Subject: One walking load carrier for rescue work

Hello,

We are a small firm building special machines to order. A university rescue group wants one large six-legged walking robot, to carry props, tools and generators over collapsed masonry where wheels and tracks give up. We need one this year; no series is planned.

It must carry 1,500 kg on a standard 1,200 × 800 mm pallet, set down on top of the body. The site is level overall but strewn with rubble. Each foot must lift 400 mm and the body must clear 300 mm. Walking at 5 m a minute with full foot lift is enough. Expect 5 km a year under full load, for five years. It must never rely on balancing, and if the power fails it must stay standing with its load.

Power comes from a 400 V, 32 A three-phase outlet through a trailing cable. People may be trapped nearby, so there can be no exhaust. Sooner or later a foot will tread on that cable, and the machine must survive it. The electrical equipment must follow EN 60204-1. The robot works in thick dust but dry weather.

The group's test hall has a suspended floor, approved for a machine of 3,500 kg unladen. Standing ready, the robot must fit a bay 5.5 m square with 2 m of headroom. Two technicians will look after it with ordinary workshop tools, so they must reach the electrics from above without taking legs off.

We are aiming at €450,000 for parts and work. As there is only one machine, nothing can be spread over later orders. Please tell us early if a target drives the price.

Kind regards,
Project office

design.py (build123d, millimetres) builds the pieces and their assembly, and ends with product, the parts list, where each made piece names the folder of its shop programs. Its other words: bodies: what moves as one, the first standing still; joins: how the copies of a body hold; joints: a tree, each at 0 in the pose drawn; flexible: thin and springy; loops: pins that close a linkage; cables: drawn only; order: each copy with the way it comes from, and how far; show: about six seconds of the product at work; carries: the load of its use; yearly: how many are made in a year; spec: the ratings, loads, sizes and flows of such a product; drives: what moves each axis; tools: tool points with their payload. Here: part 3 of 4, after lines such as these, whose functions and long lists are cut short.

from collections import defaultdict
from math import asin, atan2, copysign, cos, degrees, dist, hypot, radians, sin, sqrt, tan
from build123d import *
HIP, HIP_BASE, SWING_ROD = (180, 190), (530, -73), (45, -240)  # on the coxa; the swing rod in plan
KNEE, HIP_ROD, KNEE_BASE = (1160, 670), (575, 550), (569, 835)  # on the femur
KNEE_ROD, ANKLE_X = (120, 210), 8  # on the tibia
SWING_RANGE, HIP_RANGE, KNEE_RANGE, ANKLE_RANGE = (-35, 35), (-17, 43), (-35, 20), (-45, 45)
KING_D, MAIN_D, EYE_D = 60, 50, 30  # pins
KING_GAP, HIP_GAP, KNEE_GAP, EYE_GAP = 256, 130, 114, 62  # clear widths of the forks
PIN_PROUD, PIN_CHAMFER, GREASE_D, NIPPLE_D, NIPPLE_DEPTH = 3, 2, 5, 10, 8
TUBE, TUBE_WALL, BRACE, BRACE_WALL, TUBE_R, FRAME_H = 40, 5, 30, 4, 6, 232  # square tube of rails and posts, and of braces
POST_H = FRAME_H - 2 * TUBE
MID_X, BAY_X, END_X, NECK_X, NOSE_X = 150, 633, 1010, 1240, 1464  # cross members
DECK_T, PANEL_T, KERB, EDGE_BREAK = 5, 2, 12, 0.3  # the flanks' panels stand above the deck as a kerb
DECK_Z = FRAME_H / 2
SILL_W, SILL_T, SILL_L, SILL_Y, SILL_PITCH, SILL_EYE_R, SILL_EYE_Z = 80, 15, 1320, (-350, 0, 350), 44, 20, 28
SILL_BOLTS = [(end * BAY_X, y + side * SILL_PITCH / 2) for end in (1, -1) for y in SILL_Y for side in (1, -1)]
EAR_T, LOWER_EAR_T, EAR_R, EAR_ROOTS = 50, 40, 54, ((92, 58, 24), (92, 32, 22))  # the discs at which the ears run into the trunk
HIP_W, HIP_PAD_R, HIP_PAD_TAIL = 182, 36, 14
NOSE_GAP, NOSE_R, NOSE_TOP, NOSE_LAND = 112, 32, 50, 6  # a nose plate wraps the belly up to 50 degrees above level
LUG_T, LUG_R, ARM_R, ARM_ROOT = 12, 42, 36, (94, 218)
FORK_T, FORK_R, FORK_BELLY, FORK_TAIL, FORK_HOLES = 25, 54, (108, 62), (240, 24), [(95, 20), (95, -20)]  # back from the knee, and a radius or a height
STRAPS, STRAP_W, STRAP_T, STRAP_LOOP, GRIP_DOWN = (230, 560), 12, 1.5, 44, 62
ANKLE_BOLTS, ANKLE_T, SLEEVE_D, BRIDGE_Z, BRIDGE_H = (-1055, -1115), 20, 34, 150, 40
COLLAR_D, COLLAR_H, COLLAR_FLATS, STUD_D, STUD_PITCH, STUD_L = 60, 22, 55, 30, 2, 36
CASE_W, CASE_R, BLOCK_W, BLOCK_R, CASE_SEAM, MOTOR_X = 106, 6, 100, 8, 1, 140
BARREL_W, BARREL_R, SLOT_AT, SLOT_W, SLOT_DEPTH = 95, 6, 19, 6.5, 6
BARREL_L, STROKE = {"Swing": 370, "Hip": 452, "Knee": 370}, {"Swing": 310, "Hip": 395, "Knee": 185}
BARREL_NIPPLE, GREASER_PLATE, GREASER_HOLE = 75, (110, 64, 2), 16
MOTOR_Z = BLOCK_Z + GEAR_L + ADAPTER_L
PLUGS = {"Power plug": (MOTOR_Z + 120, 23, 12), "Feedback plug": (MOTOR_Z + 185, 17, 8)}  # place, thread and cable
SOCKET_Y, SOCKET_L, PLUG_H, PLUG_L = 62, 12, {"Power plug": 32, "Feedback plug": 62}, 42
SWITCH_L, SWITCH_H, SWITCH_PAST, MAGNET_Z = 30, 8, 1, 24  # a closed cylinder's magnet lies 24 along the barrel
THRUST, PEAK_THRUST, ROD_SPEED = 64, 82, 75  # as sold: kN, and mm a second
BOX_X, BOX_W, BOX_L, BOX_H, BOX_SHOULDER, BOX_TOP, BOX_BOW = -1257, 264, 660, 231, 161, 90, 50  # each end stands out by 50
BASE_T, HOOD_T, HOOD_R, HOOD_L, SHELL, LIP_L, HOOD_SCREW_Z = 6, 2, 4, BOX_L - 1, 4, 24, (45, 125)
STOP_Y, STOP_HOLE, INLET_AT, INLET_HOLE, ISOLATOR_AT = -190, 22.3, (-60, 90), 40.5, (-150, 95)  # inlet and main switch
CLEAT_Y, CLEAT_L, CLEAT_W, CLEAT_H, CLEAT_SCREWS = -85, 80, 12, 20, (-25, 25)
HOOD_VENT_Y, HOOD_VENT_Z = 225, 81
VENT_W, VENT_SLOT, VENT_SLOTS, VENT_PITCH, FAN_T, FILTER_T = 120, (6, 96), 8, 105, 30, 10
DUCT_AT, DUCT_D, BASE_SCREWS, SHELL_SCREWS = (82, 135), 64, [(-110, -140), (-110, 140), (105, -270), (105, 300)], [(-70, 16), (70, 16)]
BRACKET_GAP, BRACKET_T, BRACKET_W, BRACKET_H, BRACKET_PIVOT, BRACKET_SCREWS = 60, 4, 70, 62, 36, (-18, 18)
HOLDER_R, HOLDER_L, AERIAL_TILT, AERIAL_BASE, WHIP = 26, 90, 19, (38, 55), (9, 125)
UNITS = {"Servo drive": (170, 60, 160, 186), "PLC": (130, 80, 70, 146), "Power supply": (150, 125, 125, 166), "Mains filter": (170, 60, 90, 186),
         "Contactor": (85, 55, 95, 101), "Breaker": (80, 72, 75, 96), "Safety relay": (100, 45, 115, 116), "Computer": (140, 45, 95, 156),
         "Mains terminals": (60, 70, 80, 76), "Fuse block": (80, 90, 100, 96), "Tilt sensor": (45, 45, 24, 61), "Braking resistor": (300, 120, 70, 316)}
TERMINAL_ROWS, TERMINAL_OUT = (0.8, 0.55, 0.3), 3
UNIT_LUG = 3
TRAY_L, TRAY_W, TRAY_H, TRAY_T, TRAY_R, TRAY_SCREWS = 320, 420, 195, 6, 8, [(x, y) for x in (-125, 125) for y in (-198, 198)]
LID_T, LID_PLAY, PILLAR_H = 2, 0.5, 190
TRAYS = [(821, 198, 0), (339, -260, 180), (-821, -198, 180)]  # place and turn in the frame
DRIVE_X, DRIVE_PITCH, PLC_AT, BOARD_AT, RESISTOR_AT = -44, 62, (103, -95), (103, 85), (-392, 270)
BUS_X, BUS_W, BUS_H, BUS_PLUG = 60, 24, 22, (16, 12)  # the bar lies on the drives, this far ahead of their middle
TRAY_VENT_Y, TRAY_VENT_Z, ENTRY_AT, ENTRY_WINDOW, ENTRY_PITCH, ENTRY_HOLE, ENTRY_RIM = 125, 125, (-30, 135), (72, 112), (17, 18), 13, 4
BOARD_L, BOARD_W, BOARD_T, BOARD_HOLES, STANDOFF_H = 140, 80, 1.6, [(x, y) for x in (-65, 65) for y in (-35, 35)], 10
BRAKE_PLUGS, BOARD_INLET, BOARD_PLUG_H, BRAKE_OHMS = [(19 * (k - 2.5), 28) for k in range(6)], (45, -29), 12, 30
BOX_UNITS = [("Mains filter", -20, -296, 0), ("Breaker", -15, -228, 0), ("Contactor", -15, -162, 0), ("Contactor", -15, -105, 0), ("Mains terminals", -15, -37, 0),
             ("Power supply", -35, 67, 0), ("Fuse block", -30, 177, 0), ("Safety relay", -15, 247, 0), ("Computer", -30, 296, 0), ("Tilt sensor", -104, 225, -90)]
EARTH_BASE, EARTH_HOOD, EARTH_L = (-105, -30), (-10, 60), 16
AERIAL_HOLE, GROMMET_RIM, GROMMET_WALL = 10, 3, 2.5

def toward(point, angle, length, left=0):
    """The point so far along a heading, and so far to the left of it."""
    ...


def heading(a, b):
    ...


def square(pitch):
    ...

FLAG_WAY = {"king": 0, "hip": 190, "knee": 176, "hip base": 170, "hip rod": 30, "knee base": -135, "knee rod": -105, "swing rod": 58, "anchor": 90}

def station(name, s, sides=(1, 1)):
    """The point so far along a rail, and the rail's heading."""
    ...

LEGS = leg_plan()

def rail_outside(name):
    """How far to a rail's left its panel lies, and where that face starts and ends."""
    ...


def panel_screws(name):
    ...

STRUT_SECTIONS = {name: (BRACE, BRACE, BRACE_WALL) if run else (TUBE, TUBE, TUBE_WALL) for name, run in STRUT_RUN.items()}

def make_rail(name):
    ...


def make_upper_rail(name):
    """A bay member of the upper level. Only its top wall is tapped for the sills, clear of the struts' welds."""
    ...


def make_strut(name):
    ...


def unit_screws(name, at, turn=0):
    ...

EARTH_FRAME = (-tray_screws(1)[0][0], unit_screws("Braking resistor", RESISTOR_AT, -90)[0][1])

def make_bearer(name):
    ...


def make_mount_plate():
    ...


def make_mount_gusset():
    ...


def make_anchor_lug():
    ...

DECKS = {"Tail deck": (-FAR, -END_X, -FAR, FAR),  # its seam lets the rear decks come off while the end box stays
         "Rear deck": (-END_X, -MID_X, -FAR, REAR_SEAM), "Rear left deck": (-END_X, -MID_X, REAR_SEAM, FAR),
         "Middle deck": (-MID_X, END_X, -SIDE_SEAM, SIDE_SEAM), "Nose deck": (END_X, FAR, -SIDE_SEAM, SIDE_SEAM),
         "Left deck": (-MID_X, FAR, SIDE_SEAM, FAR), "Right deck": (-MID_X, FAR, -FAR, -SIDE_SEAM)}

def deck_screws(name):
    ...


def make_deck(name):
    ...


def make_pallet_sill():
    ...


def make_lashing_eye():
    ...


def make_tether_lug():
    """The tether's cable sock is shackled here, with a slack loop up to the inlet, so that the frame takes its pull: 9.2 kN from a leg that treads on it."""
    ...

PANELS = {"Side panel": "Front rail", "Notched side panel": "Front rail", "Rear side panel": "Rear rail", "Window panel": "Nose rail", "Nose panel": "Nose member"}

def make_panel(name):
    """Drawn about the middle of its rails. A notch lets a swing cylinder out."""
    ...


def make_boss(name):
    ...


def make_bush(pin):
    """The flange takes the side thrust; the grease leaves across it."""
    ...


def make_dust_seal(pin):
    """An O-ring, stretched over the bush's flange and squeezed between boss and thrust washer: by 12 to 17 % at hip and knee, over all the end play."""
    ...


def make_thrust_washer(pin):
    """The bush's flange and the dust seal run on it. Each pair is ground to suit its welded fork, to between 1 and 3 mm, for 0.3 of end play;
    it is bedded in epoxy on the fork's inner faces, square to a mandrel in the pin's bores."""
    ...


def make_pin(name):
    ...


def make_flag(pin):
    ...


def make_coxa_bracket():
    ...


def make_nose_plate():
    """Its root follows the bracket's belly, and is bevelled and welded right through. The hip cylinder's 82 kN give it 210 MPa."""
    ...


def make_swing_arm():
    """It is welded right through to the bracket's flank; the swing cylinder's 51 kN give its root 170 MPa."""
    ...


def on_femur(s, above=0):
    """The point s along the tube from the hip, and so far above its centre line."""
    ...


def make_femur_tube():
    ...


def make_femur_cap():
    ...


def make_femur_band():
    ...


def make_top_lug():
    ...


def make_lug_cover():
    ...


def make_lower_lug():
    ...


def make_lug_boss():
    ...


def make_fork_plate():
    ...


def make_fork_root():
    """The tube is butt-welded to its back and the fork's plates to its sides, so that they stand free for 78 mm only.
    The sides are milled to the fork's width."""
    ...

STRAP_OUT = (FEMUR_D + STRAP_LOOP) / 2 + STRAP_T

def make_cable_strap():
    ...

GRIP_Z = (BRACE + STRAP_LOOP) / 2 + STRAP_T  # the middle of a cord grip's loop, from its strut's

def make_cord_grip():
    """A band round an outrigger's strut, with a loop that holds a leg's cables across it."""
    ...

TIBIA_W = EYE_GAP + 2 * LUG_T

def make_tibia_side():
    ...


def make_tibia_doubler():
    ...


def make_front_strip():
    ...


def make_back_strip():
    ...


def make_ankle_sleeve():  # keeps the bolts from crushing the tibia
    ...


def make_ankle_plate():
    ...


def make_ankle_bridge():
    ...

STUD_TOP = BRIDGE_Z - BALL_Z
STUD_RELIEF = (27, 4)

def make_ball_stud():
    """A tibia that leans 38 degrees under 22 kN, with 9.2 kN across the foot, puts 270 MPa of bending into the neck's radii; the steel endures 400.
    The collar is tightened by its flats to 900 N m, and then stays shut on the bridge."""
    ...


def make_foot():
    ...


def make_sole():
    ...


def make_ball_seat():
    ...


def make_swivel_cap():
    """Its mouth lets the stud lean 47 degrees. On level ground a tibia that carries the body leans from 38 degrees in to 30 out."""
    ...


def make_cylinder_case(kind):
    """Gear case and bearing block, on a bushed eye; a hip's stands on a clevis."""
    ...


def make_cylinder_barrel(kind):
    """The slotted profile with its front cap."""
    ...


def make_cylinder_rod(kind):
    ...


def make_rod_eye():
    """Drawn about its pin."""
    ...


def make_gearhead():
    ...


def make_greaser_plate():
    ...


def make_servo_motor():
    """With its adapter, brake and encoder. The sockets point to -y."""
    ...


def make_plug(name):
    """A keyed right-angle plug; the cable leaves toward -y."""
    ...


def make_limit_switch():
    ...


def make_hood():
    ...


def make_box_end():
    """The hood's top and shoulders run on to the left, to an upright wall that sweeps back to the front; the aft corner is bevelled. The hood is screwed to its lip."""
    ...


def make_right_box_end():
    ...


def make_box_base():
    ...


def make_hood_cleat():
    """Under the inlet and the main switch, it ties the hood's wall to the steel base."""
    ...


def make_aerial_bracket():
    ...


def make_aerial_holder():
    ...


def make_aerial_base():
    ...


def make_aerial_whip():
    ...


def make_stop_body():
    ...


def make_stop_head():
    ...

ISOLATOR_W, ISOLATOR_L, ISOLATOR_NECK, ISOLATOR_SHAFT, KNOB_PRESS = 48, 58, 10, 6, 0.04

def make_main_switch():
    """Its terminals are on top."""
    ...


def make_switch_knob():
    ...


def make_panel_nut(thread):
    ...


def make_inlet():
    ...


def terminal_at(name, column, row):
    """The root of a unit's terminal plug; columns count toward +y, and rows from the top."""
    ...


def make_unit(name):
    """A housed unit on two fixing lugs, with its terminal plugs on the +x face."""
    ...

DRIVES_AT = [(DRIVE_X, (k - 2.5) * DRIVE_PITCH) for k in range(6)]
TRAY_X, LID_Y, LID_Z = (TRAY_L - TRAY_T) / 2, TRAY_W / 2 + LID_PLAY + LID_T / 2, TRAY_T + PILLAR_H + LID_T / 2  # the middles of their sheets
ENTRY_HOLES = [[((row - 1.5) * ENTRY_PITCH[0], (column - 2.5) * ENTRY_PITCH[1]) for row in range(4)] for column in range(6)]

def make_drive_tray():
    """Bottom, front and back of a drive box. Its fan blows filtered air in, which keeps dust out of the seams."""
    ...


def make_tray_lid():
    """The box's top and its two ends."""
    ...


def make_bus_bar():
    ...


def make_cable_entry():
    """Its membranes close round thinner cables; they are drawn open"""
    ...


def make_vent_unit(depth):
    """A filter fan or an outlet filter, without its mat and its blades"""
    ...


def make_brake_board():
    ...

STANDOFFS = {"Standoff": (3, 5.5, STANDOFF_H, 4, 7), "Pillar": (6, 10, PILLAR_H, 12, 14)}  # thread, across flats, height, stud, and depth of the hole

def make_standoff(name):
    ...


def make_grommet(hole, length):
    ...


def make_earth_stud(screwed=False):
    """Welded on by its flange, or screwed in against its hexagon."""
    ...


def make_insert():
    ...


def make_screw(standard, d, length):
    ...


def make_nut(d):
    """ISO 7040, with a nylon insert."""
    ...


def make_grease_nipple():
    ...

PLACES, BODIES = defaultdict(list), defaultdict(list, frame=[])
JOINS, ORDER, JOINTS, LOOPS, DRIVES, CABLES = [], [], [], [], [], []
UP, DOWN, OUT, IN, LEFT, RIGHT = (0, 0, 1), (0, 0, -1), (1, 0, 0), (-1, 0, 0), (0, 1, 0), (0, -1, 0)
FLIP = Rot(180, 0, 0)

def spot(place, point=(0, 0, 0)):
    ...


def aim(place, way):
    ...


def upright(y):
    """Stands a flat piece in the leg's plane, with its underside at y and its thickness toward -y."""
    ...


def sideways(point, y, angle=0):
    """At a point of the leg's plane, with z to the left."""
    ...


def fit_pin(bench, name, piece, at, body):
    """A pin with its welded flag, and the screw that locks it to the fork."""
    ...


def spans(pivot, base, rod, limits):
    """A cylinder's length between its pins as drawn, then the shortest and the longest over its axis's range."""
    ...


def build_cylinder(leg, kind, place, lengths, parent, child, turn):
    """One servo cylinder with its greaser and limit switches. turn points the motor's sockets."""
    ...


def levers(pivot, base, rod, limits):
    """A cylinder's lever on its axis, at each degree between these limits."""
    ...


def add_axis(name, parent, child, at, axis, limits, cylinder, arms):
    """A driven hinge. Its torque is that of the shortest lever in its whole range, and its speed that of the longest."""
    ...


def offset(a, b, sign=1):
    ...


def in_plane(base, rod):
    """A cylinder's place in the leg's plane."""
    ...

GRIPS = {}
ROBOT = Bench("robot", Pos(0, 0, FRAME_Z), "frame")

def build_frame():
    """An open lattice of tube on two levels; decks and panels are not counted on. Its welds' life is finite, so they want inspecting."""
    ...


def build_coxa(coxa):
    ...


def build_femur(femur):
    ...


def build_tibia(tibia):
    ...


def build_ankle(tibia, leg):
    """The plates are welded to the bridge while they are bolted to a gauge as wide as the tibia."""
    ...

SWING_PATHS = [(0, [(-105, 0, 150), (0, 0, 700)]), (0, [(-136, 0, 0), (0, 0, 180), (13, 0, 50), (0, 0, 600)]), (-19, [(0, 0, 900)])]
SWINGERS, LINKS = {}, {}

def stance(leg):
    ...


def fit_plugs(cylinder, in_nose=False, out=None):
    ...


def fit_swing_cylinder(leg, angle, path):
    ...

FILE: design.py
def build_leg(leg):
    king, turn = LEGS[leg][:2]
    at_coxa = Pos(*king) * Rot(0, 0, turn + stance(leg))
    at_femur = at_coxa * Pos(HIP[0], 0, HIP[1])
    at_tibia = at_femur * Pos(KNEE[0], 0, KNEE[1])
    coxa, femur, tibia = (ROBOT.bench(f"{leg} {link}", at, f"{leg} {link}") for link, at in (("coxa", at_coxa), ("femur", at_femur), ("tibia", at_tibia)))
    across = aim(at_coxa, RIGHT)

    build_coxa(coxa)
    ROBOT.take(coxa, aim(at_coxa, OUT), 160)
    fit_pin(ROBOT, leg + " king", "King pin", at_coxa * Pos(0, 0, KING_GAP / 2 + EAR_T) * Rot(0, 0, FLAG_WAY["king"]), coxa.body)
    fit_pin(ROBOT, leg + " swing rod", "Eye pin", at_coxa * Pos(*SWING_ROD, EYE_GAP / 2 + LUG_T) * Rot(0, 0, FLAG_WAY["swing rod"]), coxa.body)

    build_femur(femur)
    ROBOT.take(femur, aim(at_coxa, UP), 160)
    fit_pin(ROBOT, leg + " hip", "Hip pin", at_coxa * sideways(HIP, HIP_W / 2, FLAG_WAY["hip"]), coxa.body)

    rod = offset(HIP, HIP_ROD)
    at = in_plane(HIP_BASE, rod)
    lifter = build_cylinder(leg, "Hip", coxa.place * at, spans(HIP, HIP_BASE, rod, HIP_RANGE), coxa.body, femur.body, 180)
    ROBOT.take(lifter, aim(at_coxa * at, IN), 500)
    fit_pin(ROBOT, leg + " hip base", "Nose pin", at_coxa * sideways(HIP_BASE, NOSE_GAP / 2 + LUG_T, FLAG_WAY["hip base"]), coxa.body)
    fit_pin(ROBOT, leg + " hip rod", "Lug pin", at_femur * sideways(HIP_ROD, -TIBIA_W / 2, FLAG_WAY["hip rod"]) * FLIP, femur.body)
    add_axis(leg + " hip", coxa.body, femur.body, spot(femur.place), across, HIP_RANGE, lifter, levers(HIP, HIP_BASE, rod, HIP_RANGE))

    build_tibia(tibia)
    build_ankle(tibia, leg)
    ROBOT.take(tibia, aim(at_coxa, OUT), 160)
    fit_pin(ROBOT, leg + " knee", "Knee pin", at_femur * sideways(KNEE, KNEE_GAP / 2 + FORK_T, FLAG_WAY["knee"]), femur.body)

    rod = offset(KNEE, KNEE_ROD)
    at = in_plane(KNEE_BASE, rod)
    folder = build_cylinder(leg, "Knee", femur.place * at, spans(KNEE, KNEE_BASE, rod, KNEE_RANGE), femur.body, tibia.body, 180)
    ROBOT.take(folder, aim(at_femur * at, OUT), 160)
    fit_pin(ROBOT, leg + " knee base", "Eye pin", at_femur * sideways(KNEE_BASE, TIBIA_W / 2, FLAG_WAY["knee base"]), femur.body)
    fit_pin(ROBOT, leg + " knee rod", "Eye pin", at_tibia * sideways(KNEE_ROD, TIBIA_W / 2, FLAG_WAY["knee rod"]), tibia.body)
    add_axis(leg + " knee", femur.body, tibia.body, spot(tibia.place), across, KNEE_RANGE, folder, levers(KNEE, KNEE_BASE, rod, KNEE_RANGE))
    fit_plugs(lifter)
    fit_plugs(folder)
    LINKS[leg] = coxa, femur, SWINGERS[leg], lifter, folder


def fit_unit(bench, name, at, turn, z):
    unit = bench.put(name, Pos(*at, z) * Rot(0, 0, turn), UP, FRAME_H + 20)
    bench.drive("Cap screw M5x8", [Pos(x, y, z + UNIT_LUG) for x, y in unit_screws(name, at, turn)], 15)
    return unit


def tray_at(number):
    x, y, turn = TRAYS[number]
    return Pos(x, y, -FRAME_H / 2) * Rot(0, 0, turn)


def on_wall(x, y, z):
    """On the outside of an upright wall at this x, with z outward."""
    return Pos(x, y, z) * Rot(0, 90 if x > 0 else -90, 0)


def fit_vent(bench, piece, at, wall, screw):
    bench.put(piece, at * Pos(0, 0, -wall), aim(at, DOWN), 15)
    bench.drive(screw, [at * Pos(*xy) for xy in square(VENT_PITCH)], 20)


BUS_AT = Pos(DRIVE_X + BUS_X, 0, TRAY_T + UNITS["Servo drive"][2])
BOARD_PLACE = Pos(*BOARD_AT, TRAY_T) * Rot(0, 0, 90)
ENTRY_PLACE = on_wall(TRAY_L / 2, *ENTRY_AT)


def build_electrics():
    for number in range(len(TRAYS)):
        place = tray_at(number)
        box = ROBOT.bench(f"drive box {number + 1}", place)
        tray = box.put("Drive tray")
        box.drive("Standoff", [BOARD_PLACE * Pos(*at) for at in BOARD_HOLES], 10)
        box.put("Brake board", BOARD_PLACE * Pos(0, 0, STANDOFF_H), UP, 20)
        box.drive("Cap screw M3x6", [BOARD_PLACE * Pos(*at, STANDOFF_H + BOARD_T) for at in BOARD_HOLES], 10)
        fit_unit(box, "PLC", PLC_AT, 90, TRAY_T)
        fit_vent(box, "Filter fan", on_wall(TRAY_L / 2, TRAY_VENT_Y, TRAY_VENT_Z), TRAY_T, "Button screw M5x14")
        fit_vent(box, "Outlet filter", on_wall(-TRAY_L / 2, -TRAY_VENT_Y, TRAY_VENT_Z), TRAY_T, "Button screw M5x14")
        box.drive("Cable entry", [ENTRY_PLACE], 15, press=[tray])
        drives = [fit_unit(box, "Servo drive", at, 0, TRAY_T) for at in DRIVES_AT]
        box.put("Bus bar", BUS_AT, UP, 20, press=drives)
        ROBOT.take(box, UP, FRAME_H + 20)
        ROBOT.drive("Pillar", [place * Pos(*at, TRAY_T) for at in TRAY_SCREWS], FRAME_H + 20)
        ROBOT.put("Tray lid", place * Rot(0, 0, 90), UP, FRAME_H + 20)
        ROBOT.drive("Button screw M6x12", [place * Pos(*at, LID_Z + LID_T / 2) for at in TRAY_SCREWS], 15)
    fit_unit(ROBOT, "Braking resistor", RESISTOR_AT, -90, -FRAME_H / 2)


def fit_panels():
    panels = [("Notched side panel", (1, 1), 0), ("Side panel", (1, -1), 0), ("Rear side panel", (-1, -1), 0), ("Rear side panel", (-1, 1), 180),
              ("Window panel", (1, -1), 0), ("Window panel", (-1, 1), 0), ("Nose panel", (1, 1), 0), ("Nose panel", (-1, -1), 0)]
    for name, sides, end_for_end in panels:
        rail = PANELS[name]
        left, start, end = rail_outside(rail)
        middle, way = station(rail, (start + end) / 2, sides)
        outward = copysign(1, left * sides[0] * sides[1])
        face = Pos(*toward(middle, way, 0, outward * abs(left))) * Rot(0, 0, way)
        at = face * Rot(-90 * outward, 0, 0)
        ROBOT.put(name, face * Pos(0, outward * PANEL_T / 2) * Rot(0, 0, end_for_end) * upright(PANEL_T / 2), aim(at, UP), 12)
        ROBOT.drive("Button screw M5x8", [at * Pos(x - (start + end) / 2, y * (POST_H + TUBE) / 2, PANEL_T) for x in panel_screws(rail) for y in (1, -1)], 12)


def fit_decks():
    for name in DECKS:
        ROBOT.put(name, Pos(0, 0, DECK_Z), UP, 10)
        ROBOT.drive("Deck screw", [Pos(x, y, DECK_Z + DECK_T) for x, y in deck_screws(name)], 20)


def fit_sills():
    """They come off before the decks do."""
    for number, y in enumerate(SILL_Y, 1):
        sill = ROBOT.bench(f"pallet sill {number}", Pos(-SILL_L / 2, y, DECK_Z + DECK_T + SILL_T / 2))
        bar = sill.put("Pallet sill")
        for end in (1, -1):
            sill.put("Lashing eye", Pos(SILL_L / 2 + end * BAY_X, 0, SILL_T / 2) * upright(LUG_T / 2), UP, 20, weld=[bar])
        ROBOT.take(sill, UP, 30)
        ROBOT.drive("Cap screw M6x25", [Pos(*bolt, DECK_Z + DECK_T + SILL_T) for bolt in SILL_BOLTS if abs(bolt[1] - y) < SILL_PITCH], 30)


BOX_AT = Pos(BOX_X, 0, DECK_Z + DECK_T)


def build_end_box():
    box = ROBOT.bench("end box", BOX_AT)
    base = box.put("Box base")
    box.put("Hood cleat", Pos(HOOD_T + (CLEAT_W - BOX_W) / 2, CLEAT_Y - CLEAT_L / 2, BASE_T + CLEAT_H / 2) * Rot(0, 0, 90), UP, 20, weld=[base])
    box.put("Earth post", Pos(*EARTH_BASE, BASE_T), UP, 20)
    for name, x, y, turn in BOX_UNITS:
        fit_unit(box, name, (x, y), turn, BASE_T)
    for piece, left in (("Box end", 1), ("Right box end", -1)):
        at = Pos(0, left * BOX_L / 2, BASE_T)
        end = box.bench(piece.lower(), at)
        shell = end.put(piece)
        for side in (1, -1):
            end.drive("Insert", [Pos(side * (BOX_W / 2 - HOOD_T), -left * LIP_L / 2, z) * Rot(0, side * 90, 0) for z in HOOD_SCREW_Z], 10, press=[shell])
        end.drive("Insert", [Pos(x, left * y) * FLIP for x, y in SHELL_SCREWS], 10, press=[shell])
        box.take(end, (0, left, 0), 80)
        box.drive("Countersunk screw M5x12", [at * Pos(x, left * y, -BASE_T) * FLIP for x, y in SHELL_SCREWS], 15)
    ROBOT.take(box, UP, 20)
    ROBOT.drive("Button screw M6x12", [BOX_AT * Pos(x, y, BASE_T) for x, y in BASE_SCREWS], 25)
    ROBOT.drive("Duct grommet", [BOX_AT * Pos(*DUCT_AT, BASE_T)], 25, press=[base])

    hood, top = ROBOT.bench("hood", BOX_AT * Pos(0, 0, BASE_T)), Pos(0, 0, BOX_H)
    sheet = hood.put("Hood")
    hood.drive("Earth stud", [Pos(HOOD_T - BOX_W / 2, *EARTH_HOOD) * Rot(0, 90, 0)], 20, weld=[sheet])
    hood.drive("Aerial grommet", [top * Pos(0, BRACKET_GAP)], 10, press=[sheet])
    hood.step([hood.add(piece, top * Pos(0, STOP_Y)) for piece in ("Stop button body", "Stop button head")], UP, 55)
    hood.drive("Stop button nut", [top * Pos(0, STOP_Y, -HOOD_T) * FLIP], 55)
    for piece, side in (("Filter fan", 1), ("Outlet filter", -1)):
        fit_vent(hood, piece, on_wall(BOX_W / 2, side * HOOD_VENT_Y, HOOD_VENT_Z), HOOD_T, "Button screw M5x8")
    isolator, inlet = on_wall(-BOX_W / 2, *ISOLATOR_AT), on_wall(-BOX_W / 2, *INLET_AT)
    switch = hood.put("Main switch", isolator * Pos(0, 0, -HOOD_T), OUT, 30)
    hood.drive("Switch nut", [isolator], 25)
    hood.drive("Switch knob", [isolator * Pos(0, 0, ISOLATOR_NECK + 1 - HOOD_T)], 15, press=[switch])
    hood.drive("Mains inlet", [inlet], 30)
    hood.drive("Inlet nut", [inlet * Pos(0, 0, -HOOD_T) * FLIP], 30)
    hood.put("Aerial bracket", top * Rot(0, 0, 90), UP, 10)
    hood.drive("Button screw M5x14", [top * Pos(x, 0, BRACKET_T) for x in BRACKET_SCREWS], 20)
    hood.drive("Nut M5", [top * Pos(x, 0, -HOOD_T) * FLIP for x in BRACKET_SCREWS], 15)
    pivot = top * Pos(0, 0, BRACKET_PIVOT)
    tilted = pivot * Rot(0, AERIAL_TILT - 90, 0)
    hood.put("Aerial holder", tilted, UP, 70)
    hood.drive("Cap screw M8x80", [pivot * sideways((0, 0), BRACKET_GAP / 2 + BRACKET_T)], 90)
    hood.drive("Nut M8", [pivot * sideways((0, 0), -BRACKET_GAP / 2 - BRACKET_T) * FLIP], 20)
    hood.step([hood.add("Aerial base", tilted * Pos(0, 0, HOLDER_L)), hood.add("Aerial whip", tilted * Pos(0, 0, HOLDER_L + AERIAL_BASE[1]))], aim(tilted, UP), 35)
    ROBOT.take(hood, UP, BOX_H + 10)
    for side in (1, -1):
        ROBOT.drive("Button screw M5x8", [BOX_AT * Pos(side * BOX_W / 2, end * (BOX_L - LIP_L) / 2, BASE_T + z) * Rot(0, side * 90, 0) for end in (1, -1) for z in HOOD_SCREW_Z], 12)
    ROBOT.drive("Button screw M5x8", [BOX_AT * on_wall(-BOX_W / 2, CLEAT_Y + y, BASE_T + CLEAT_H / 2) for y in CLEAT_SCREWS], 12)


build_frame()
for leg, path in zip(LEGS, 2 * SWING_PATHS):
    fit_swing_cylinder(leg, *path)
build_electrics()
fit_panels()
for leg in SWINGERS:
    build_leg(leg)
fit_decks()
build_end_box()
fit_sills()
ORDER.extend(ROBOT.steps)


# ---- Cables inside the body. A route is a list of (body, point, way); where no way is given, the cable takes the mean of its two legs.
TURN, INNER_LANE, OUTER_LANE, BOX_LANE = 50, 100, 243, 85  # room for a right angle; the lanes before the drives, outside their box, and in the end box


def on(bench, *points, at=Pos(), way=None):
    return [(bench.body, spot(bench.place * at, point), way and Vector(*aim(bench.place * at, way)).normalized()) for point in points]


def back(route):
    return [(body, point, way and -way) for body, point, way in route[::-1]]


def run(diameter, route, finish="black rubber"):
    points = [Vector(*point) for _, point, _ in route]
    legs = [(b - a).normalized() for a, b in zip(points, points[1:])]
    means = [legs[0], *[(a + b).normalized() for a, b in zip(legs, legs[1:])], legs[-1]]
    CABLES.append({"d": diameter, "finish": finish, "through": [[body, [round(v, 1) for v in point], [round(v, 3) for v in way or mean]] for (body, point, way), mean in zip(route, means)]})


def seen_from(at, stop):
    return tuple(((ROBOT.place * at).inverse() * Pos(*stop[1])).position)


def by_lane(at, lane, start, end):
    """Joins two routes by a lane that runs along y at this x."""
    (x0, y0, z0), (x1, y1, z1) = seen_from(at, start[-1]), seen_from(at, end[0])
    side, long = (1 if y1 > y0 else -1), abs(y1 - y0) > 3 * TURN
    if abs(y1 - y0) < 1.5 * TURN and (x0 - lane) * (x1 - lane) < 0:
        return start + end
    points = [(lane, y0 + side * TURN, z0), (lane, y1 - side * TURN, z1)] if long else [(lane, (y0 + y1) / 2, (z0 + z1) / 2)]
    return start + on(ROBOT, *points, at=at, way=(0, y1 - y0, 0 if long else z1 - z0)) + end


def bundled(way, aside, up):
    """One cable's place in a bundle that follows these points of the frame."""
    ahead = [heading(a, b) for a, b in zip([way[0], *way], [*way[1:], way[-1]])]
    return on(ROBOT, *[(*toward(point, angle, 0, aside), point[2] + up) for point, angle in zip(way, ahead)])


def turned_round(way):
    return [(-x, -y, z) for x, y, z in way]


def terminal(name, at, column, row, aside=0, rise=0):
    """Out of a unit's terminal plug."""
    x, y, z = terminal_at(name, column, row)
    return on(ROBOT, (x + TERMINAL_OUT, y + aside, z + rise), at=at, way=OUT)


# Where each cable meets a drive: the plug's column and row, and its place across and up that
DRIVE_PORTS = {"Power plug": (1, 1, -6, 0), "resistor": (1, 1, 7, 0), "Feedback plug": (0, 0), "Limit switch": (0, 1, 0, 6), "brake": (0, 1, 0, -6),
               "network in": (1, 0, -6, 6), "network out": (1, 0, 6, 6), "torque off in": (1, 0, -6, -6), "torque off out": (1, 0, 6, -6)}


def drive_plug(tray, slot, port):
    return terminal("Servo drive", tray_at(tray) * Pos(*DRIVES_AT[slot], TRAY_T), *DRIVE_PORTS[port])


def plc_plug(tray, column, row):
    """It turns upward in front of the PLC."""
    at = tray_at(tray) * Pos(*PLC_AT, TRAY_T) * Rot(0, 0, 90)
    plug = terminal("PLC", at, column, row)
    x, y, z = seen_from(at, plug[0])
    return plug + on(ROBOT, (x + 30, y, z + 30), at=at, way=UP)


def board_plug(tray, at):
    return on(ROBOT, (*at, STANDOFF_H + BOARD_PLUG_H), at=tray_at(tray) * BOARD_PLACE, way=UP)


def bus_plug(tray, y):
    return on(ROBOT, (BUS_W / 2, y, BUS_H / 2), at=tray_at(tray) * BUS_AT, way=OUT)

def enter(tray, route, column, row):
    """Leads a route along the outer lane, if it comes from the side, and through a hole of a drive box's entry plate."""
    place, hole = tray_at(tray), on(ROBOT, *[(*ENTRY_HOLES[column][3 - row], z) for z in (6, -TRAY_T - 3)], at=tray_at(tray) * ENTRY_PLACE, way=DOWN)
    (_, y0, _), (_, y, z) = seen_from(place, route[-1]), seen_from(place, hole[0])
    side = 1 if y0 > y else -1
    return route + (on(ROBOT, (OUTER_LANE, y + side * TURN, z), at=place, way=(0, -side, 0)) if abs(y0 - y) > 1.8 * TURN else []) + hole


# For each leg: its drive box, its three drives, and the ways there from the outrigger and from the swing motor. The rear corners are the front ones after half a turn.
CROSSING = [(0, 0, 38), (50, -50, 20)]  # between the braces of the middle tie
WAYS = {"front left": (0, (3, 4, 5), [(1160, 515, -5), (1100, 410, 0), (1064, 335, 0)], [(1085, 150, -5)]),
        "front right": (0, (0, 1, 2), [(1210, -465, 15), (1190, -370, 45), (1150, -250, 40), (1078, -110, 20), (1064, -10, 15)], [(1058, -170, -10), (1064, -10, 15)]),
        "middle left": (1, (0, 1, 2), [(-40, 630, -10), (-45, 500, 0), (-45, 200, 10), *CROSSING], [(55, 170, 10), *CROSSING]),
        "middle right": (1, (3, 4, 5), [(40, -630, -10), (70, -520, 0), (95, -400, 0)], [(-15, -215, 0)])}
WAYS |= {rear: (2, slots, *map(turned_round, ways)) for rear, (_, slots, *ways) in (("rear right", WAYS["front left"]), ("rear left", WAYS["front right"]))}


def wire_leg(leg):
    coxa, femur, swinger, lifter, folder = LINKS[leg]
    king, turn = LEGS[leg][:2]
    tray, slots, trunk, branch = WAYS[leg]
    for cylinder, slot, b in zip((swinger, lifter, folder), slots, (0, -7, 7)):
        for lead, row, a in zip((*PLUGS, "Limit switch"), (0, 2, 1), (-9, 3, 11)):  # a and b are its place in the bundle
            if lead in PLUGS:
                z, _, diameter = PLUGS[lead]
                route = on(cylinder, *[(0, -SOCKET_Y - PLUG_H[lead], end) for end in (z - PLUG_L, MOTOR_Z + 50)], at=cylinder.sockets, way=DOWN)
            else:
                diameter, (rear, front), y = 4, cylinder.switches, BARREL_W / 2 - 2
                run(diameter, on(cylinder, (SLOT_AT, y, front - SWITCH_L / 2), (SLOT_AT, y, rear + SWITCH_L / 2)))
                route = on(cylinder, (SLOT_AT, y + SWITCH_H / 2, rear), way=LEFT) + on(cylinder, (SLOT_AT + 16, y + 20, rear), way=OUT)
                route += on(cylinder, (MOTOR_X + 20, y + 20, rear), way=OUT) + on(cylinder, (MOTOR_X + 85, 30, rear - 15)) if cylinder is swinger else []
            if cylinder is folder:
                route += on(cylinder, (90, 100 + a, 170), (0, 95 + a, 40))
                route += on(femur, *[(x, -STRAP_OUT, z) for x, z in (on_femur(s, a) for s in (740, STRAPS[1], STRAPS[0]))])
            if cylinder is lifter:
                route += on(cylinder, (MOTOR_X + 35, 135 + a, 230))
            if cylinder is not swinger:
                route += on(coxa, (215 + b, -135, 235 + a), (110 + b, -115, 275 + a), (30 + b, 0, 265 + a))
                route += on(ROBOT, (-50 + b, 140, 200 + a), (-110 + b, 225 + a, 70), at=Pos(*king) * Rot(0, 0, turn))
                route += on(ROBOT, *[(a, y, GRIP_Z + b) for y in (-40, 15)], at=GRIPS[leg], way=LEFT)
            route = enter(tray, route + bundled(branch if cylinder is swinger else trunk, 2 * b, a), slot, row)
            run(diameter, by_lane(tray_at(tray), INNER_LANE, route, back(drive_plug(tray, slot, lead))))


def wire_drive_box(tray):
    at = tray_at(tray)
    for slot in range(len(DRIVES_AT) - 1):
        for chain in ("network", "torque off"):
            run(5, by_lane(at, INNER_LANE - 25, drive_plug(tray, slot, chain + " out"), back(drive_plug(tray, slot + 1, chain + " in"))))
    route = plc_plug(tray, 1, 1) + on(ROBOT, (INNER_LANE - 20, -60, 125), (INNER_LANE - 20, -105, 140), at=at, way=RIGHT)
    run(5, route + back(drive_plug(tray, 0, "network in")))
    run(4, plc_plug(tray, 0, 1) + back(bus_plug(tray, 10)))
    run(4, on(ROBOT, (TRAY_L / 2 - TRAY_T - FAN_T, TRAY_VENT_Y, TRAY_VENT_Z + VENT_W / 2 - 2), at=at, way=IN) + back(bus_plug(tray, TRAY_VENT_Y)))
    for slot, plug in enumerate(BRAKE_PLUGS):  # brake pair, command and read-back
        y0, y1 = BOARD_AT[1] + plug[0], DRIVES_AT[slot][1] + terminal_at("Servo drive", 0, 1)[1]
        over = [(85, y0 + (y1 - y0) * share, 88) for share in ((0.2, 0.85) if abs(y1 - y0) > 2 * TURN else (0.5,))]
        run(4, board_plug(tray, plug) + on(ROBOT, *over, at=at) + back(drive_plug(tray, slot, "brake")))


# The feeds lie flat, and pass a side swing cylinder between its anchor lugs, and between its gear case and the lower rails
PASSAGE_Y, PASSAGE_Z = -82.5, -(POST_H + CASE_W) / 4
PASSAGE = [(605, PASSAGE_Y, 15), (735, PASSAGE_Y, -18), (840, PASSAGE_Y, PASSAGE_Z), (860, PASSAGE_Y, PASSAGE_Z), (920, PASSAGE_Y, PASSAGE_Z), (940, PASSAGE_Y, PASSAGE_Z)]
NECK_WAY, REAR_WAY, MIDDLE_WAY = [(-1130, 128, 30), (-1035, 88, -40)], turned_round(PASSAGE[::-1]), [(-480, 62, -25), (-300, 55, -35), (-130, 55, -35)]
TO_TRAYS = [[(0, 58, -10), (150, 50, 0), (260, 32, 0), (345, 20, 0), (450, 35, 0), (535, -10, 45), *PASSAGE, (1035, -86, -40), (1074, -20, -10)],
            [(-55, 45, 10), *CROSSING], [(-1066, 60, 30), (-1064, -10, 30)]]


def wire_body():
    place = {}
    for name, x, y, turn in BOX_UNITS:
        place.setdefault(name, []).append(BOX_AT * Pos(x, y, BASE_T) * Rot(0, 0, turn))

    def plug(name, column, row, copy=0):
        return terminal(name, place[name][copy], column, row)

    def box(*points, way=None):
        return on(ROBOT, *[(x, y, BASE_T + z) for x, y, z in points], at=BOX_AT, way=way)

    def link(diameter, start, end, lane=BOX_LANE):
        run(diameter, by_lane(BOX_AT, lane, start, back(end)))

    def slack(y, z, end):
        """A hairpin under the roof, so that the hood can be lifted off and set down beside the box."""
        side, (_, y1, z1) = 1 if y > 0 else -1, seen_from(BOX_AT, end[0])
        straight = [(TURN, y, z)] + [(TURN, y1 + 3 * side * TURN, z)] * (abs(y - y1) > 5 * TURN)
        return (box((-TURN, y, z), way=(0, side, 0)) + box((0, y + side * TURN, z), way=OUT) + box(*straight, way=(0, -side, 0))
                + box((BOX_LANE, y1 + side * 20, z1 + TURN), way=(0.2, -0.5 * side, -1)) + back(end))

    def duct(start, x, y):
        """Along the lane and down into the neck."""
        (_, y0, z0), (x, y) = seen_from(BOX_AT, start[-1]), offset(DUCT_AT, (x, y))
        side = 1 if y > y0 else -1
        lane = box((BOX_LANE, y0 + side * TURN, z0 + 10), way=(0, side, 0)) if abs(y - y0) > 1.8 * TURN else []
        return start + lane + box((x, y, 15), (x, y, -30), way=DOWN)

    def inlet(aside):
        y, z = INLET_AT
        return box((24 - BOX_W / 2, y + aside, z), way=OUT) + box((64 - BOX_W / 2, y + aside, z + 42), way=UP)

    line, load = (box((32 - BOX_W / 2, ISOLATOR_AT[0] + side * 14, ISOLATOR_AT[1] + ISOLATOR_W / 2), way=UP) for side in (1, -1))
    run(13, inlet(-8) + box((-84, -102, 172), way=RIGHT) + back(line))
    run(13, load + box((-60, -120, 172), way=LEFT) + slack(60, 172, plug("Breaker", 0, 0)))
    link(13, plug("Breaker", 1, 1), plug("Mains filter", 0, 1), 110)
    link(13, plug("Mains filter", 1, 0), plug("Contactor", 1, 0), 110)
    link(13, plug("Contactor", 0, 0), plug("Contactor", 1, 0, 1), 78)
    link(13, plug("Contactor", 0, 0, 1), plug("Mains terminals", 2, 1), 80)
    link(6, plug("Mains filter", 1, 1), plug("Power supply", 0, 1), 105)
    link(10, plug("Power supply", 1, 0), plug("Fuse block", 3, 0), 80)
    link(6, plug("Fuse block", 0, 2), plug("Contactor", 0, 1), 95)  # the brakes' supply, out through both contactors and back
    link(6, plug("Contactor", 1, 1), plug("Contactor", 1, 1, 1), 65)
    link(6, plug("Contactor", 0, 1, 1), plug("Fuse block", 0, 1), 75)
    run(4, inlet(3) + slack(-200, 150, plug("Safety relay", 0, 0)))
    run(4, box((0, STOP_Y, BOX_H - 47), way=DOWN) + box((-30, STOP_Y - 40, 158), way=RIGHT) + slack(-270, 158, plug("Safety relay", 1, 0)))
    for copy in (0, 1):
        link(4, plug("Safety relay", copy, 2), plug("Contactor", 1, 2, copy), 70 - 6 * copy)
    link(4, plug("Fuse block", 2, 2), plug("Safety relay", 2, 2), 55)
    link(4, plug("Fuse block", 3, 2), plug("Computer", 0, 2), 70)
    link(4, plug("Safety relay", 3, 2), plug("Computer", 1, 2), 65)
    route = plug("Tilt sensor", 0, 0) + box((-104, 175, 45), way=UP) + box((-80, 200, 128), (40, 290, 128), (80, 305, 70))
    run(4, route + back(plug("Computer", 2, 2)))
    run(4, box((BOX_W / 2 - HOOD_T - FAN_T, HOOD_VENT_Y, HOOD_VENT_Z + VENT_W / 2 - 2), way=IN) + box((-30, 160, 145), way=RIGHT) + slack(-120, 145, plug("Fuse block", 1, 2)))
    tilted = BOX_AT * Pos(0, 0, BASE_T + BOX_H + BRACKET_PIVOT) * Rot(0, AERIAL_TILT - 90, 0)
    route = on(ROBOT, (0, AERIAL_BASE[0] / 2, HOLDER_L + 10), at=tilted, way=LEFT) + box((-50, BRACKET_GAP, BOX_H + 55)) + box(*[(0, BRACKET_GAP, BOX_H + z) for z in (5, -8)], way=DOWN)
    run(4, route + box((-25, 20, 195), way=RIGHT) + slack(-90, 190, plug("Computer", 1, 1)))

    resistor = Pos(*RESISTOR_AT, -FRAME_H / 2) * Rot(0, 0, -90)
    for tray, branch in enumerate(TO_TRAYS):
        at, side, trunk = tray_at(tray), (-1) ** tray, NECK_WAY + REAR_WAY + MIDDLE_WAY if tray < 2 else NECK_WAY[:1]
        # Each feed: its cable, its place in the bundle, its hole in the entry plate, and its two ends
        feeds = [(13, 7, -4, 2, plug("Mains terminals", tray, 0), bus_plug(tray, -60)),
                 (6, 18, 1, 3, plug("Fuse block", tray, 0), bus_plug(tray, -40)),
                 (5, 12, 7, 0, plug("Safety relay", tray, 1), drive_plug(tray, 0, "torque off in")),
                 (6, 18, 7, 4, plug("Fuse block", tray + 1, 1), board_plug(tray, BOARD_INLET) + on(ROBOT, (112, 112, 56), (INNER_LANE, 40, 135), at=at)),
                 (8, 18, -6, 5, plug("Computer", tray, 0), plc_plug(tray, 0, 0))]
        for diameter, aside, rise, column, start, end in feeds:
            route = duct(start, aside - 12, 18 * (tray - 1) + rise) + bundled(trunk + branch, side * aside, rise)
            run(diameter, enter(tray, route, column, 3) + back(end))
        way = [(-480, 62, -25), *REAR_WAY[::-1], (-1030, 80, -40), (-1068, 20, -10)] if tray == 2 else [(-290, 55, -35), *MIDDLE_WAY[2:], *branch]
        route = terminal("Braking resistor", resistor, tray < 2, 1 - tray % 2) + bundled(way, 0, 15 if tray == 1 else 7)
        run(8, enter(tray, route, 1, 3) + back(drive_plug(tray, 1, "resistor")))
    run(4, duct(plug("Safety relay", 2, 0), 20, -8) + bundled(NECK_WAY + REAR_WAY + MIDDLE_WAY[:1], -7, 7) + back(terminal("Braking resistor", resistor, 0, 0)))

    post = box((*EARTH_BASE, EARTH_L), way=UP) + box((EARTH_BASE[0] + 15, EARTH_BASE[1] + 5, 110), way=UP)
    stud = box((HOOD_T - BOX_W / 2 + EARTH_L, *EARTH_HOOD), way=OUT) + box((-95, EARTH_HOOD[0] - 8, 120), way=UP)
    for lead, z in ((inlet(11), 182), (stud, 165)):
        loop = box((-30, 40, z), (-30, 200, z), way=LEFT) + box((-55, 225, z), way=IN) + box((-80, 200, z), (-80, 20, z), way=RIGHT)
        run(5, lead + loop + back(post), "green plastic")
    run(5, post + box((-40, -40, 135), way=OUT) + box((55, -55, 75), way=DOWN) + back(plug("Mains terminals", 0, 1)), "green plastic")
    route = post + box((-40, 20, 150), (50, 150, 140)) + box(*[(DUCT_AT[0] + 20, DUCT_AT[1] + 8, z) for z in (15, -30)], way=DOWN) + bundled(NECK_WAY + REAR_WAY, 7, 7)
    run(5, route + back(on(ROBOT, (*EARTH_FRAME, EARTH_L - FRAME_H / 2), way=UP)), "green plastic")


for leg in LINKS:
    wire_leg(leg)
for number in range(len(TRAYS)):
    wire_drive_box(number)
wire_body()


def copies(name, shape):
    return [place * shape for place in PLACES[name]]


if __name__ == "__main__":
    assembly = Compound(children=[
        *copies("Middle cross member", make_rail("Middle cross member")),  # Middle cross member
        *copies("Front bay member", make_rail("Front bay member")),  # Front bay member
        *copies("Rear bay member", make_rail("Rear bay member")),  # Rear bay member
        *copies("Upper front bay member", make_upper_rail("Front bay member")),  # Upper front bay member
        *copies("Upper rear bay member", make_upper_rail("Rear bay member")),  # Upper rear bay member
        *copies("End cross member", make_rail("End cross member")),  # End cross member
        *copies("Neck member", make_rail("Neck member")),  # Neck member
        *copies("Nose member", make_rail("Nose member")),  # Nose member
        *copies("Spine", make_rail("Spine")),  # Spine
        *copies("Middle tie", make_rail("Middle tie")),  # Middle tie
        *copies("Side tie", make_rail("Side tie")),  # Side tie
        *copies("End tie", make_rail("End tie")),  # End tie
        *copies("Bay tie", make_rail("Bay tie")),  # Bay tie
        *copies("Front rail", make_rail("Front rail")),  # Front rail
        *copies("Shoulder rail", make_rail("Shoulder rail")),  # Shoulder rail
        *copies("Nose rail", make_rail("Nose rail")),  # Nose rail
        *copies("Rear rail", make_rail("Rear rail")),  # Rear rail
        *copies("Middle outrigger rail", make_rail("Middle outrigger rail")),  # Middle outrigger rail
        *copies("Outer outrigger rail", make_rail("Outer outrigger rail")),  # Outer outrigger rail
        *copies("Inner outrigger rail", make_rail("Inner outrigger rail")),  # Inner outrigger rail
        *copies("Front bay stay", make_rail("Front bay stay")),  # Front bay stay
        *copies("Rear bay stay", make_rail("Rear bay stay")),  # Rear bay stay
        *copies("Corner stay", make_rail("Corner stay")),  # Corner stay
        *copies("Rear stay", make_rail("Rear stay")),  # Rear stay
        *copies("Short neck stay", make_rail("Short neck stay")),  # Short neck stay
        *copies("Long neck stay", make_rail("Long neck stay")),  # Long neck stay
        *copies("Outrigger stay", make_rail("Outrigger stay")),  # Outrigger stay
        *copies("Post", make_strut("Post")),  # Post
        *copies("Brace", make_strut("Brace")),  # Brace
        *copies("Diagonal", make_strut("Diagonal")),  # Diagonal
        *copies("Long diagonal", make_strut("Long diagonal")),  # Long diagonal
        *copies("Short bearer", make_bearer("Short bearer")),  # Short bearer
        *copies("Long bearer", make_bearer("Long bearer")),  # Long bearer
        *copies("Mount plate", make_mount_plate()),  # Mount plate
        *copies("Mount gusset", make_mount_gusset()),  # Mount gusset
        *copies("Anchor lug", make_anchor_lug()),  # Anchor lug
        *copies("Tether lug", make_tether_lug()),  # Tether lug
        *copies("King boss", make_boss("King boss")),  # King boss
        *copies("Tail deck", make_deck("Tail deck")),  # Tail deck
        *copies("Rear deck", make_deck("Rear deck")),  # Rear deck
        *copies("Rear left deck", make_deck("Rear left deck")),  # Rear left deck
        *copies("Middle deck", make_deck("Middle deck")),  # Middle deck
        *copies("Nose deck", make_deck("Nose deck")),  # Nose deck
        *copies("Left deck", make_deck("Left deck")),  # Left deck
        *copies("Right deck", make_deck("Right deck")),  # Right deck
        *copies("Pallet sill", make_pallet_sill()),  # Pallet sill
        *copies("Lashing eye", make_lashing_eye()),  # Lashing eye
        *copies("Side panel", make_panel("Side panel")),  # Side panel
        *copies("Notched side panel", make_panel("Notched side panel")),  # Notched side panel
        *copies("Rear side panel", make_panel("Rear side panel")),  # Rear side panel
        *copies("Window panel", make_panel("Window panel")),  # Window panel
        *copies("Nose panel", make_panel("Nose panel")),  # Nose panel
        *copies("Coxa bracket", make_coxa_bracket()),  # Coxa bracket
        *copies("Nose plate", make_nose_plate()),  # Nose plate
        *copies("Swing arm", make_swing_arm()),  # Swing arm
        *copies("Femur tube", make_femur_tube()),  # Femur tube
        *copies("Femur cap", make_femur_cap()),  # Femur cap
        *copies("Femur band", make_femur_band()),  # Femur band
        *copies("Top lug", make_top_lug()),  # Top lug
        *copies("Lug cover", make_lug_cover()),  # Lug cover
        *copies("Lower lug", make_lower_lug()),  # Lower lug
        *copies("Lug boss", make_lug_boss()),  # Lug boss
        *copies("Fork plate", make_fork_plate()),  # Fork plate
        *copies("Fork root", make_fork_root()),  # Fork root
        *copies("Tibia side", make_tibia_side()),  # Tibia side
        *copies("Tibia doubler", make_tibia_doubler()),  # Tibia doubler
        *copies("Front strip", make_front_strip()),  # Front strip
        *copies("Back strip", make_back_strip()),  # Back strip
        *copies("Ankle sleeve", make_ankle_sleeve()),  # Ankle sleeve
        *copies("Ankle plate", make_ankle_plate()),  # Ankle plate
        *copies("Ankle bridge", make_ankle_bridge()),  # Ankle bridge
        *copies("Hip boss", make_boss("Hip boss")),  # Hip boss
        *copies("Knee boss", make_boss("Knee boss")),  # Knee boss
        *copies("Ball stud", make_ball_stud()),  # Ball stud
        *copies("Foot", make_foot()),  # Foot
        *copies("Sole", make_sole()),  # Sole
        *copies("Ball seat", make_ball_seat()),  # Ball seat
        *copies("Swivel cap", make_swivel_cap()),  # Swivel cap
        *copies("King pin", make_pin("King pin")),  # King pin
        *copies("Hip pin", make_pin("Hip pin")),  # Hip pin
        *copies("Knee pin", make_pin("Knee pin")),  # Knee pin
        *copies("Eye pin", make_pin("Eye pin")),  # Eye pin
        *copies("Lug pin", make_pin("Lug pin")),  # Lug pin
        *copies("Nose pin", make_pin("Nose pin")),  # Nose pin
        *copies("Anchor pin", make_pin("Anchor pin")),  # Anchor pin
        *copies("King flag", make_flag(KING_D)),  # King flag
        *copies("Main flag", make_flag(MAIN_D)),  # Main flag
        *copies("Eye flag", make_flag(EYE_D)),  # Eye flag
        *copies("King thrust washer", make_thrust_washer(KING_D)),  # King thrust washer
        *copies("Main thrust washer", make_thrust_washer(MAIN_D)),  # Main thrust washer
        *copies("Greaser plate", make_greaser_plate()),  # Greaser plate
        *copies("Drive tray", make_drive_tray()),  # Drive tray
        *copies("Tray lid", make_tray_lid()),  # Tray lid
        *copies("Brake board", make_brake_board()),  # Brake board
        *copies("Box base", make_box_base()),  # Box base
        *copies("Hood cleat", make_hood_cleat()),  # Hood cleat
        *copies("Hood", make_hood()),  # Hood
        *copies("Box end", make_box_end()),  # Box end
        *copies("Right box end", make_right_box_end()),  # Right box end
        *copies("Aerial bracket", make_aerial_bracket()),  # Aerial bracket
        *copies("Aerial holder", make_aerial_holder()),  # Aerial holder
        *copies("Swing cylinder case", make_cylinder_case("Swing")),  # Swing cylinder case
        *copies("Swing cylinder barrel", make_cylinder_barrel("Swing")),  # Swing cylinder barrel
        *copies("Swing cylinder rod", make_cylinder_rod("Swing")),  # Swing cylinder rod
        *copies("Swing rod eye", make_rod_eye()),  # Swing rod eye
        *copies("Swing gearhead", make_gearhead()),  # Swing gearhead
        *copies("Swing servo motor", make_servo_motor()),  # Swing servo motor
        *copies("Hip cylinder case", make_cylinder_case("Hip")),  # Hip cylinder case
        *copies("Hip cylinder barrel", make_cylinder_barrel("Hip")),  # Hip cylinder barrel
        *copies("Hip cylinder rod", make_cylinder_rod("Hip")),  # Hip cylinder rod
        *copies("Hip rod eye", make_rod_eye()),  # Hip rod eye
        *copies("Hip gearhead", make_gearhead()),  # Hip gearhead
        *copies("Hip servo motor", make_servo_motor()),  # Hip servo motor
        *copies("Knee cylinder case", make_cylinder_case("Knee")),  # Knee cylinder case
        *copies("Knee cylinder barrel", make_cylinder_barrel("Knee")),  # Knee cylinder barrel
        *copies("Knee cylinder rod", make_cylinder_rod("Knee")),  # Knee cylinder rod
        *copies("Knee rod eye", make_rod_eye()),  # Knee rod eye
        *copies("Knee gearhead", make_gearhead()),  # Knee gearhead
        *copies("Knee servo motor", make_servo_motor()),  # Knee servo motor
        *copies("Power plug", make_plug("Power plug")),  # Power plug
        *copies("Feedback plug", make_plug("Feedback plug")),  # Feedback plug
        *copies("Limit switch", make_limit_switch()),  # Limit switch
        *copies("King bush", make_bush(KING_D)),  # King bush
        *copies("Main bush", make_bush(MAIN_D)),  # Main bush
        *copies("King dust seal", make_dust_seal(KING_D)),  # King dust seal
        *copies("Main dust seal", make_dust_seal(MAIN_D)),  # Main dust seal
        *copies("Grease nipple", make_grease_nipple()),  # Grease nipple
        *copies("Cable strap", make_cable_strap()),  # Cable strap
        *copies("Servo drive", make_unit("Servo drive")),  # Servo drive
        *copies("Bus bar", make_bus_bar()),  # Bus bar
        *copies("Filter fan", make_vent_unit(FAN_T)),  # Filter fan
        *copies("Outlet filter", make_vent_unit(FILTER_T)),  # Outlet filter
        *copies("Cable entry", make_cable_entry()),  # Cable entry
        *copies("PLC", make_unit("PLC")),  # PLC
        *copies("Power supply", make_unit("Power supply")),  # Power supply
        *copies("Fuse block", make_unit("Fuse block")),  # Fuse block
        *copies("Mains filter", make_unit("Mains filter")),  # Mains filter
        *copies("Contactor", make_unit("Contactor")),  # Contactor
        *copies("Mains terminals", make_unit("Mains terminals")),  # Mains terminals
        *copies("Breaker", make_unit("Breaker")),  # Breaker
        *copies("Safety relay", make_unit("Safety relay")),  # Safety relay
        *copies("Computer", make_unit("Computer")),  # Computer
        *copies("Tilt sensor", make_unit("Tilt sensor")),  # Tilt sensor
        *copies("Braking resistor", make_unit("Braking resistor")),  # Braking resistor
        *copies("Stop button body", make_stop_body()),  # Stop button body
        *copies("Stop button head", make_stop_head()),  # Stop button head
        *copies("Stop button nut", make_panel_nut(22)),  # Stop button nut
        *copies("Main switch", make_main_switch()),  # Main switch
        *copies("Switch nut", make_panel_nut(22)),  # Switch nut
        *copies("Switch knob", make_switch_knob()),  # Switch knob
        *copies("Mains inlet", make_inlet()),  # Mains inlet
        *copies("Inlet nut", make_panel_nut(40)),  # Inlet nut
        *copies("Aerial base", make_aerial_base()),  # Aerial base
        *copies("Aerial whip", make_aerial_whip()),  # Aerial whip
        *copies("Standoff", make_standoff("Standoff")),  # Standoff
        *copies("Pillar", make_standoff("Pillar")),  # Pillar
        *copies("Cord grip", make_cord_grip()),  # Cord grip
        *copies("Duct grommet", make_grommet(DUCT_D, BASE_T + DECK_T + 1)),  # Duct grommet
        *copies("Aerial grommet", make_grommet(AERIAL_HOLE, 2 * HOOD_T)),  # Aerial grommet
        *copies("Earth stud", make_earth_stud()),  # Earth stud
        *copies("Earth post", make_earth_stud(screwed=True)),  # Earth post
        *copies("Insert", make_insert()),  # Insert
        *copies("Cap screw M8x80", make_screw("ISO4762", 8, 80)),  # Cap screw M8x80
        *copies("Cap screw M6x25", make_screw("ISO4762", 6, 25)),  # Cap screw M6x25
        *copies("Cap screw M5x8", make_screw("ISO4762", 5, 8)),  # Cap screw M5x8
        *copies("Cap screw M3x6", make_screw("ISO4762", 3, 6)),  # Cap screw M3x6
        *copies("Flag bolt", make_screw("ISO4017", 8, 16)),  # Flag bolt
        *copies("Ankle bolt", make_screw("ISO4017", 20, 160)),  # Ankle bolt
        *copies("Deck screw", make_screw("ISO10642", 5, 10)),  # Deck screw
        *copies("Countersunk screw M5x12", make_screw("ISO10642", 5, 12)),  # Countersunk screw M5x12
        *copies("Button screw M6x12", make_screw("ISO7380", 6, 12)),  # Button screw M6x12
        *copies("Button screw M5x8", make_screw("ISO7380", 5, 8)),  # Button screw M5x8
        *copies("Button screw M5x14", make_screw("ISO7380", 5, 14)),  # Button screw M5x14
        *copies("Ankle nut", make_nut(20)),  # Ankle nut
        *copies("Nut M8", make_nut(8)),  # Nut M8
        *copies("Nut M5", make_nut(5)),  # Nut M5
    ])


S355, S235, BRONZE = "structural steel S355", "mild steel S235", "phosphor bronze"
PIN_STEEL = "alloy steel 42CrMo4"  # bought quenched and tempered
CAST_STEEL = "cast steel"  # the weldable grade G20Mn5
ORANGE, DARK, DECK_GREY, BLACK = "#e06a08 paint", "#2c2c2e paint", "#4b4c4f paint", "#232325 paint"
PLUGGED = "self-lubricating, high-tensile bronze with graphite plugs, 100 MPa"
STOP_BUTTON, AERIAL = "latching mushroom stop button for a 22 mm hole, 24 V, two NC contacts", "whip aerial 2.4 GHz on an M12 stud"


def thread(male, d, pitch, start, end):
    start, end = (list(p) if isinstance(p, tuple) else [0, 0, p] for p in (start, end))
    return {"male": male, "d": d, "pitch": pitch, "from": start, "to": end}


def made(name, material, finish, *threads):
    return {"folder": name.lower().replace(" ", "_"), "material": material, "finish": finish, **({"threads": list(threads)} if threads else {})}


def bought(name, material, finish, grams, *threads):
    return {"bought": name, "material": material, "finish": finish, "grams": grams, **({"threads": list(threads)} if threads else {})}


def servo_cylinder(kind):
    return (f"electric cylinder, size 100, stroke {STROKE[kind]}, {THRUST} kN rated, {PEAK_THRUST} kN peak, {ROD_SPEED} mm/s top, with roller screw, bronze-bushed eyes, "
            "and geared AC servo motor 400 V 3 kW with 24 V brake and absolute encoder")


GREASER_THREAD = thread(False, NIPPLE_D, 1, (0, -BARREL_W / 2, BARREL_NIPPLE), (0, NIPPLE_DEPTH - BARREL_W / 2, BARREL_NIPPLE))
SOCKET_THREADS = [thread(True, d, 1, (0, -SOCKET_Y, z), (0, -SOCKET_Y - SOCKET_L, z)) for z, d, _ in PLUGS.values()]


def vent_threads(depth):
    return [thread(False, 5, 0.8, (x, y, 0), (x, y, -depth)) for x, y in square(VENT_PITCH)]


def standoff_threads(name, pitch):
    d, _, height, stud, depth = STANDOFFS[name]
    return thread(True, d, pitch, -stud, 0), thread(False, d, pitch, height, height - depth)


def stride(tripod, lift, ahead):
    """Three legs at this height; they swing ahead while the other three push back."""
    move = {}
    for leg in LINKS:
        mine, side = leg in tripod, -1 if leg.endswith("left") else 1
        move |= {leg + " swing": side * ahead * (1 if mine else -1) - stance(leg),
                 leg + " hip": lift * mine, leg + " knee": -0.8 * lift * mine}
    return {"move": move, "seconds": 1.5}


TRIPODS = ("front left", "middle right", "rear left"), ("front right", "middle left", "rear right")

product = {
    "name": "Six-legged walking robot",
    "yearly": 1,
    "pieces": {
        "Middle cross member": made("Middle cross member", S355, DARK),
        "Front bay member": made("Front bay member", S355, DARK),
        "Rear bay member": made("Rear bay member", S355, DARK),
        "Upper front bay member": made("Upper front bay member", S355, DARK),
        "Upper rear bay member": made("Upper rear bay member", S355, DARK),
        "End cross member": made("End cross member", S355, DARK),
        "Neck member": made("Neck member", S355, DARK),
        "Nose member": made("Nose member", S355, DARK),
        "Spine": made("Spine", S355, DARK),
        "Middle tie": made("Middle tie", S355, DARK),
        "Side tie": made("Side tie", S355, DARK),
        "End tie": made("End tie", S355, DARK),
        "Bay tie": made("Bay tie", S355, DARK),
        "Front rail": made("Front rail", S355, DARK),
        "Shoulder rail": made("Shoulder rail", S355, DARK),
        "Nose rail": made("Nose rail", S355, DARK),
        "Rear rail": made("Rear rail", S355, DARK),
        "Middle outrigger rail": made("Middle outrigger rail", S355, DARK),
        "Outer outrigger rail": made("Outer outrigger rail", S355, DARK),
        "Inner outrigger rail": made("Inner outrigger rail", S355, DARK),
        "Front bay stay": made("Front bay stay", S355, DARK),
        "Rear bay stay": made("Rear bay stay", S355, DARK),
        "Corner stay": made("Corner stay", S355, DARK),
        "Rear stay": made("Rear stay", S355, DARK),
        "Short neck stay": made("Short neck stay", S355, DARK),
        "Long neck stay": made("Long neck stay", S355, DARK),
        "Post": made("Post", S355, DARK),
        "Brace": made("Brace", S355, DARK),
        "Diagonal": made("Diagonal", S355, DARK),
        "Long diagonal": made("Long diagonal", S355, DARK),
        "Short bearer": made("Short bearer", S355, DARK),
        "Long bearer": made("Long bearer", S355, DARK),
        "Mount plate": made("Mount plate", S355, DARK),
        "Mount gusset": made("Mount gusset", S355, DARK),
        "Anchor lug": made("Anchor lug", S355, DARK),
        "Tether lug": made("Tether lug", S355, DARK),
        "King boss": made("King boss", S355, DARK),
        "Tail deck": made("Tail deck", S235, DECK_GREY),
        "Rear deck": made("Rear deck", S235, DECK_GREY),
        "Rear left deck": made("Rear left deck", S235, DECK_GREY),
        "Middle deck": made("Middle deck", S235, DECK_GREY),
        "Nose deck": made("Nose deck", S235, DECK_GREY),
        "Left deck": made("Left deck", S235, DECK_GREY),
        "Right deck": made("Right deck", S235, DECK_GREY),
        "Pallet sill": made("Pallet sill", S355, DECK_GREY),
        "Lashing eye": made("Lashing eye", S355, DECK_GREY),
        "Side panel": made("Side panel", S235, DARK),
        "Notched side panel": made("Notched side panel", S235, DARK),
        "Rear side panel": made("Rear side panel", S235, DARK),
        "Window panel": made("Window panel", S235, DARK),
        "Nose panel": made("Nose panel", S235, DARK),
        "Coxa bracket": made("Coxa bracket", CAST_STEEL, ORANGE),
        "Nose plate": made("Nose plate", S355, ORANGE),
        "Swing arm": made("Swing arm", S355, ORANGE),
        "Femur tube": made("Femur tube", S355, ORANGE),
        "Femur cap": made("Femur cap", S355, ORANGE),
        "Femur band": made("Femur band", S235, ORANGE),
        "Top lug": made("Top lug", S355, ORANGE),
        "Lug cover": made("Lug cover", S355, ORANGE),
        "Lower lug": made("Lower lug", S355, ORANGE),
        "Lug boss": made("Lug boss", S355, ORANGE),
        "Fork plate": made("Fork plate", S355, ORANGE),
        "Fork root": made("Fork root", S355, ORANGE),
        "Tibia side": made("Tibia side", S355, ORANGE),
        "Tibia doubler": made("Tibia doubler", S355, ORANGE),
        "Front strip": made("Front strip", S355, ORANGE),
        "Back strip": made("Back strip", S355, ORANGE),
        "Ankle sleeve": made("Ankle sleeve", S355, ORANGE),
        "Ankle plate": made("Ankle plate", S355, ORANGE),
        "Ankle bridge": made("Ankle bridge", S355, ORANGE, thread(False, STUD_D, STUD_PITCH, 0, BRIDGE_H)),
        "Hip boss": made("Hip boss", S355, ORANGE),
        "Knee boss": made("Knee boss", S355, ORANGE),
        "Ball stud": made("Ball stud", PIN_STEEL, ORANGE, thread(True, STUD_D, STUD_PITCH, STUD_TOP + STUD_RELIEF[1], STUD_TOP + STUD_L)),
        "Foot": made("Foot", S355, BLACK),
        "Sole": made("Sole", "rubber", "black rubber"),
        "Ball seat": made("Ball seat", BRONZE, "bronze"),
        "Swivel cap": made("Swivel cap", S355, ORANGE),
        "King pin": made("King pin", PIN_STEEL, "blackened steel"),
        "Hip pin": made("Hip pin", PIN_STEEL, "blackened steel"),
        "Knee pin": made("Knee pin", PIN_STEEL, "blackened steel"),
        "Eye pin": made("Eye pin", PIN_STEEL, "blackened steel"),
        "Lug pin": made("Lug pin", PIN_STEEL, "blackened steel"),
        "Nose pin": made("Nose pin", PIN_STEEL, "blackened steel"),
        "Anchor pin": made("Anchor pin", PIN_STEEL, "blackened steel"),
        "King flag": made("King flag", S355, ORANGE),
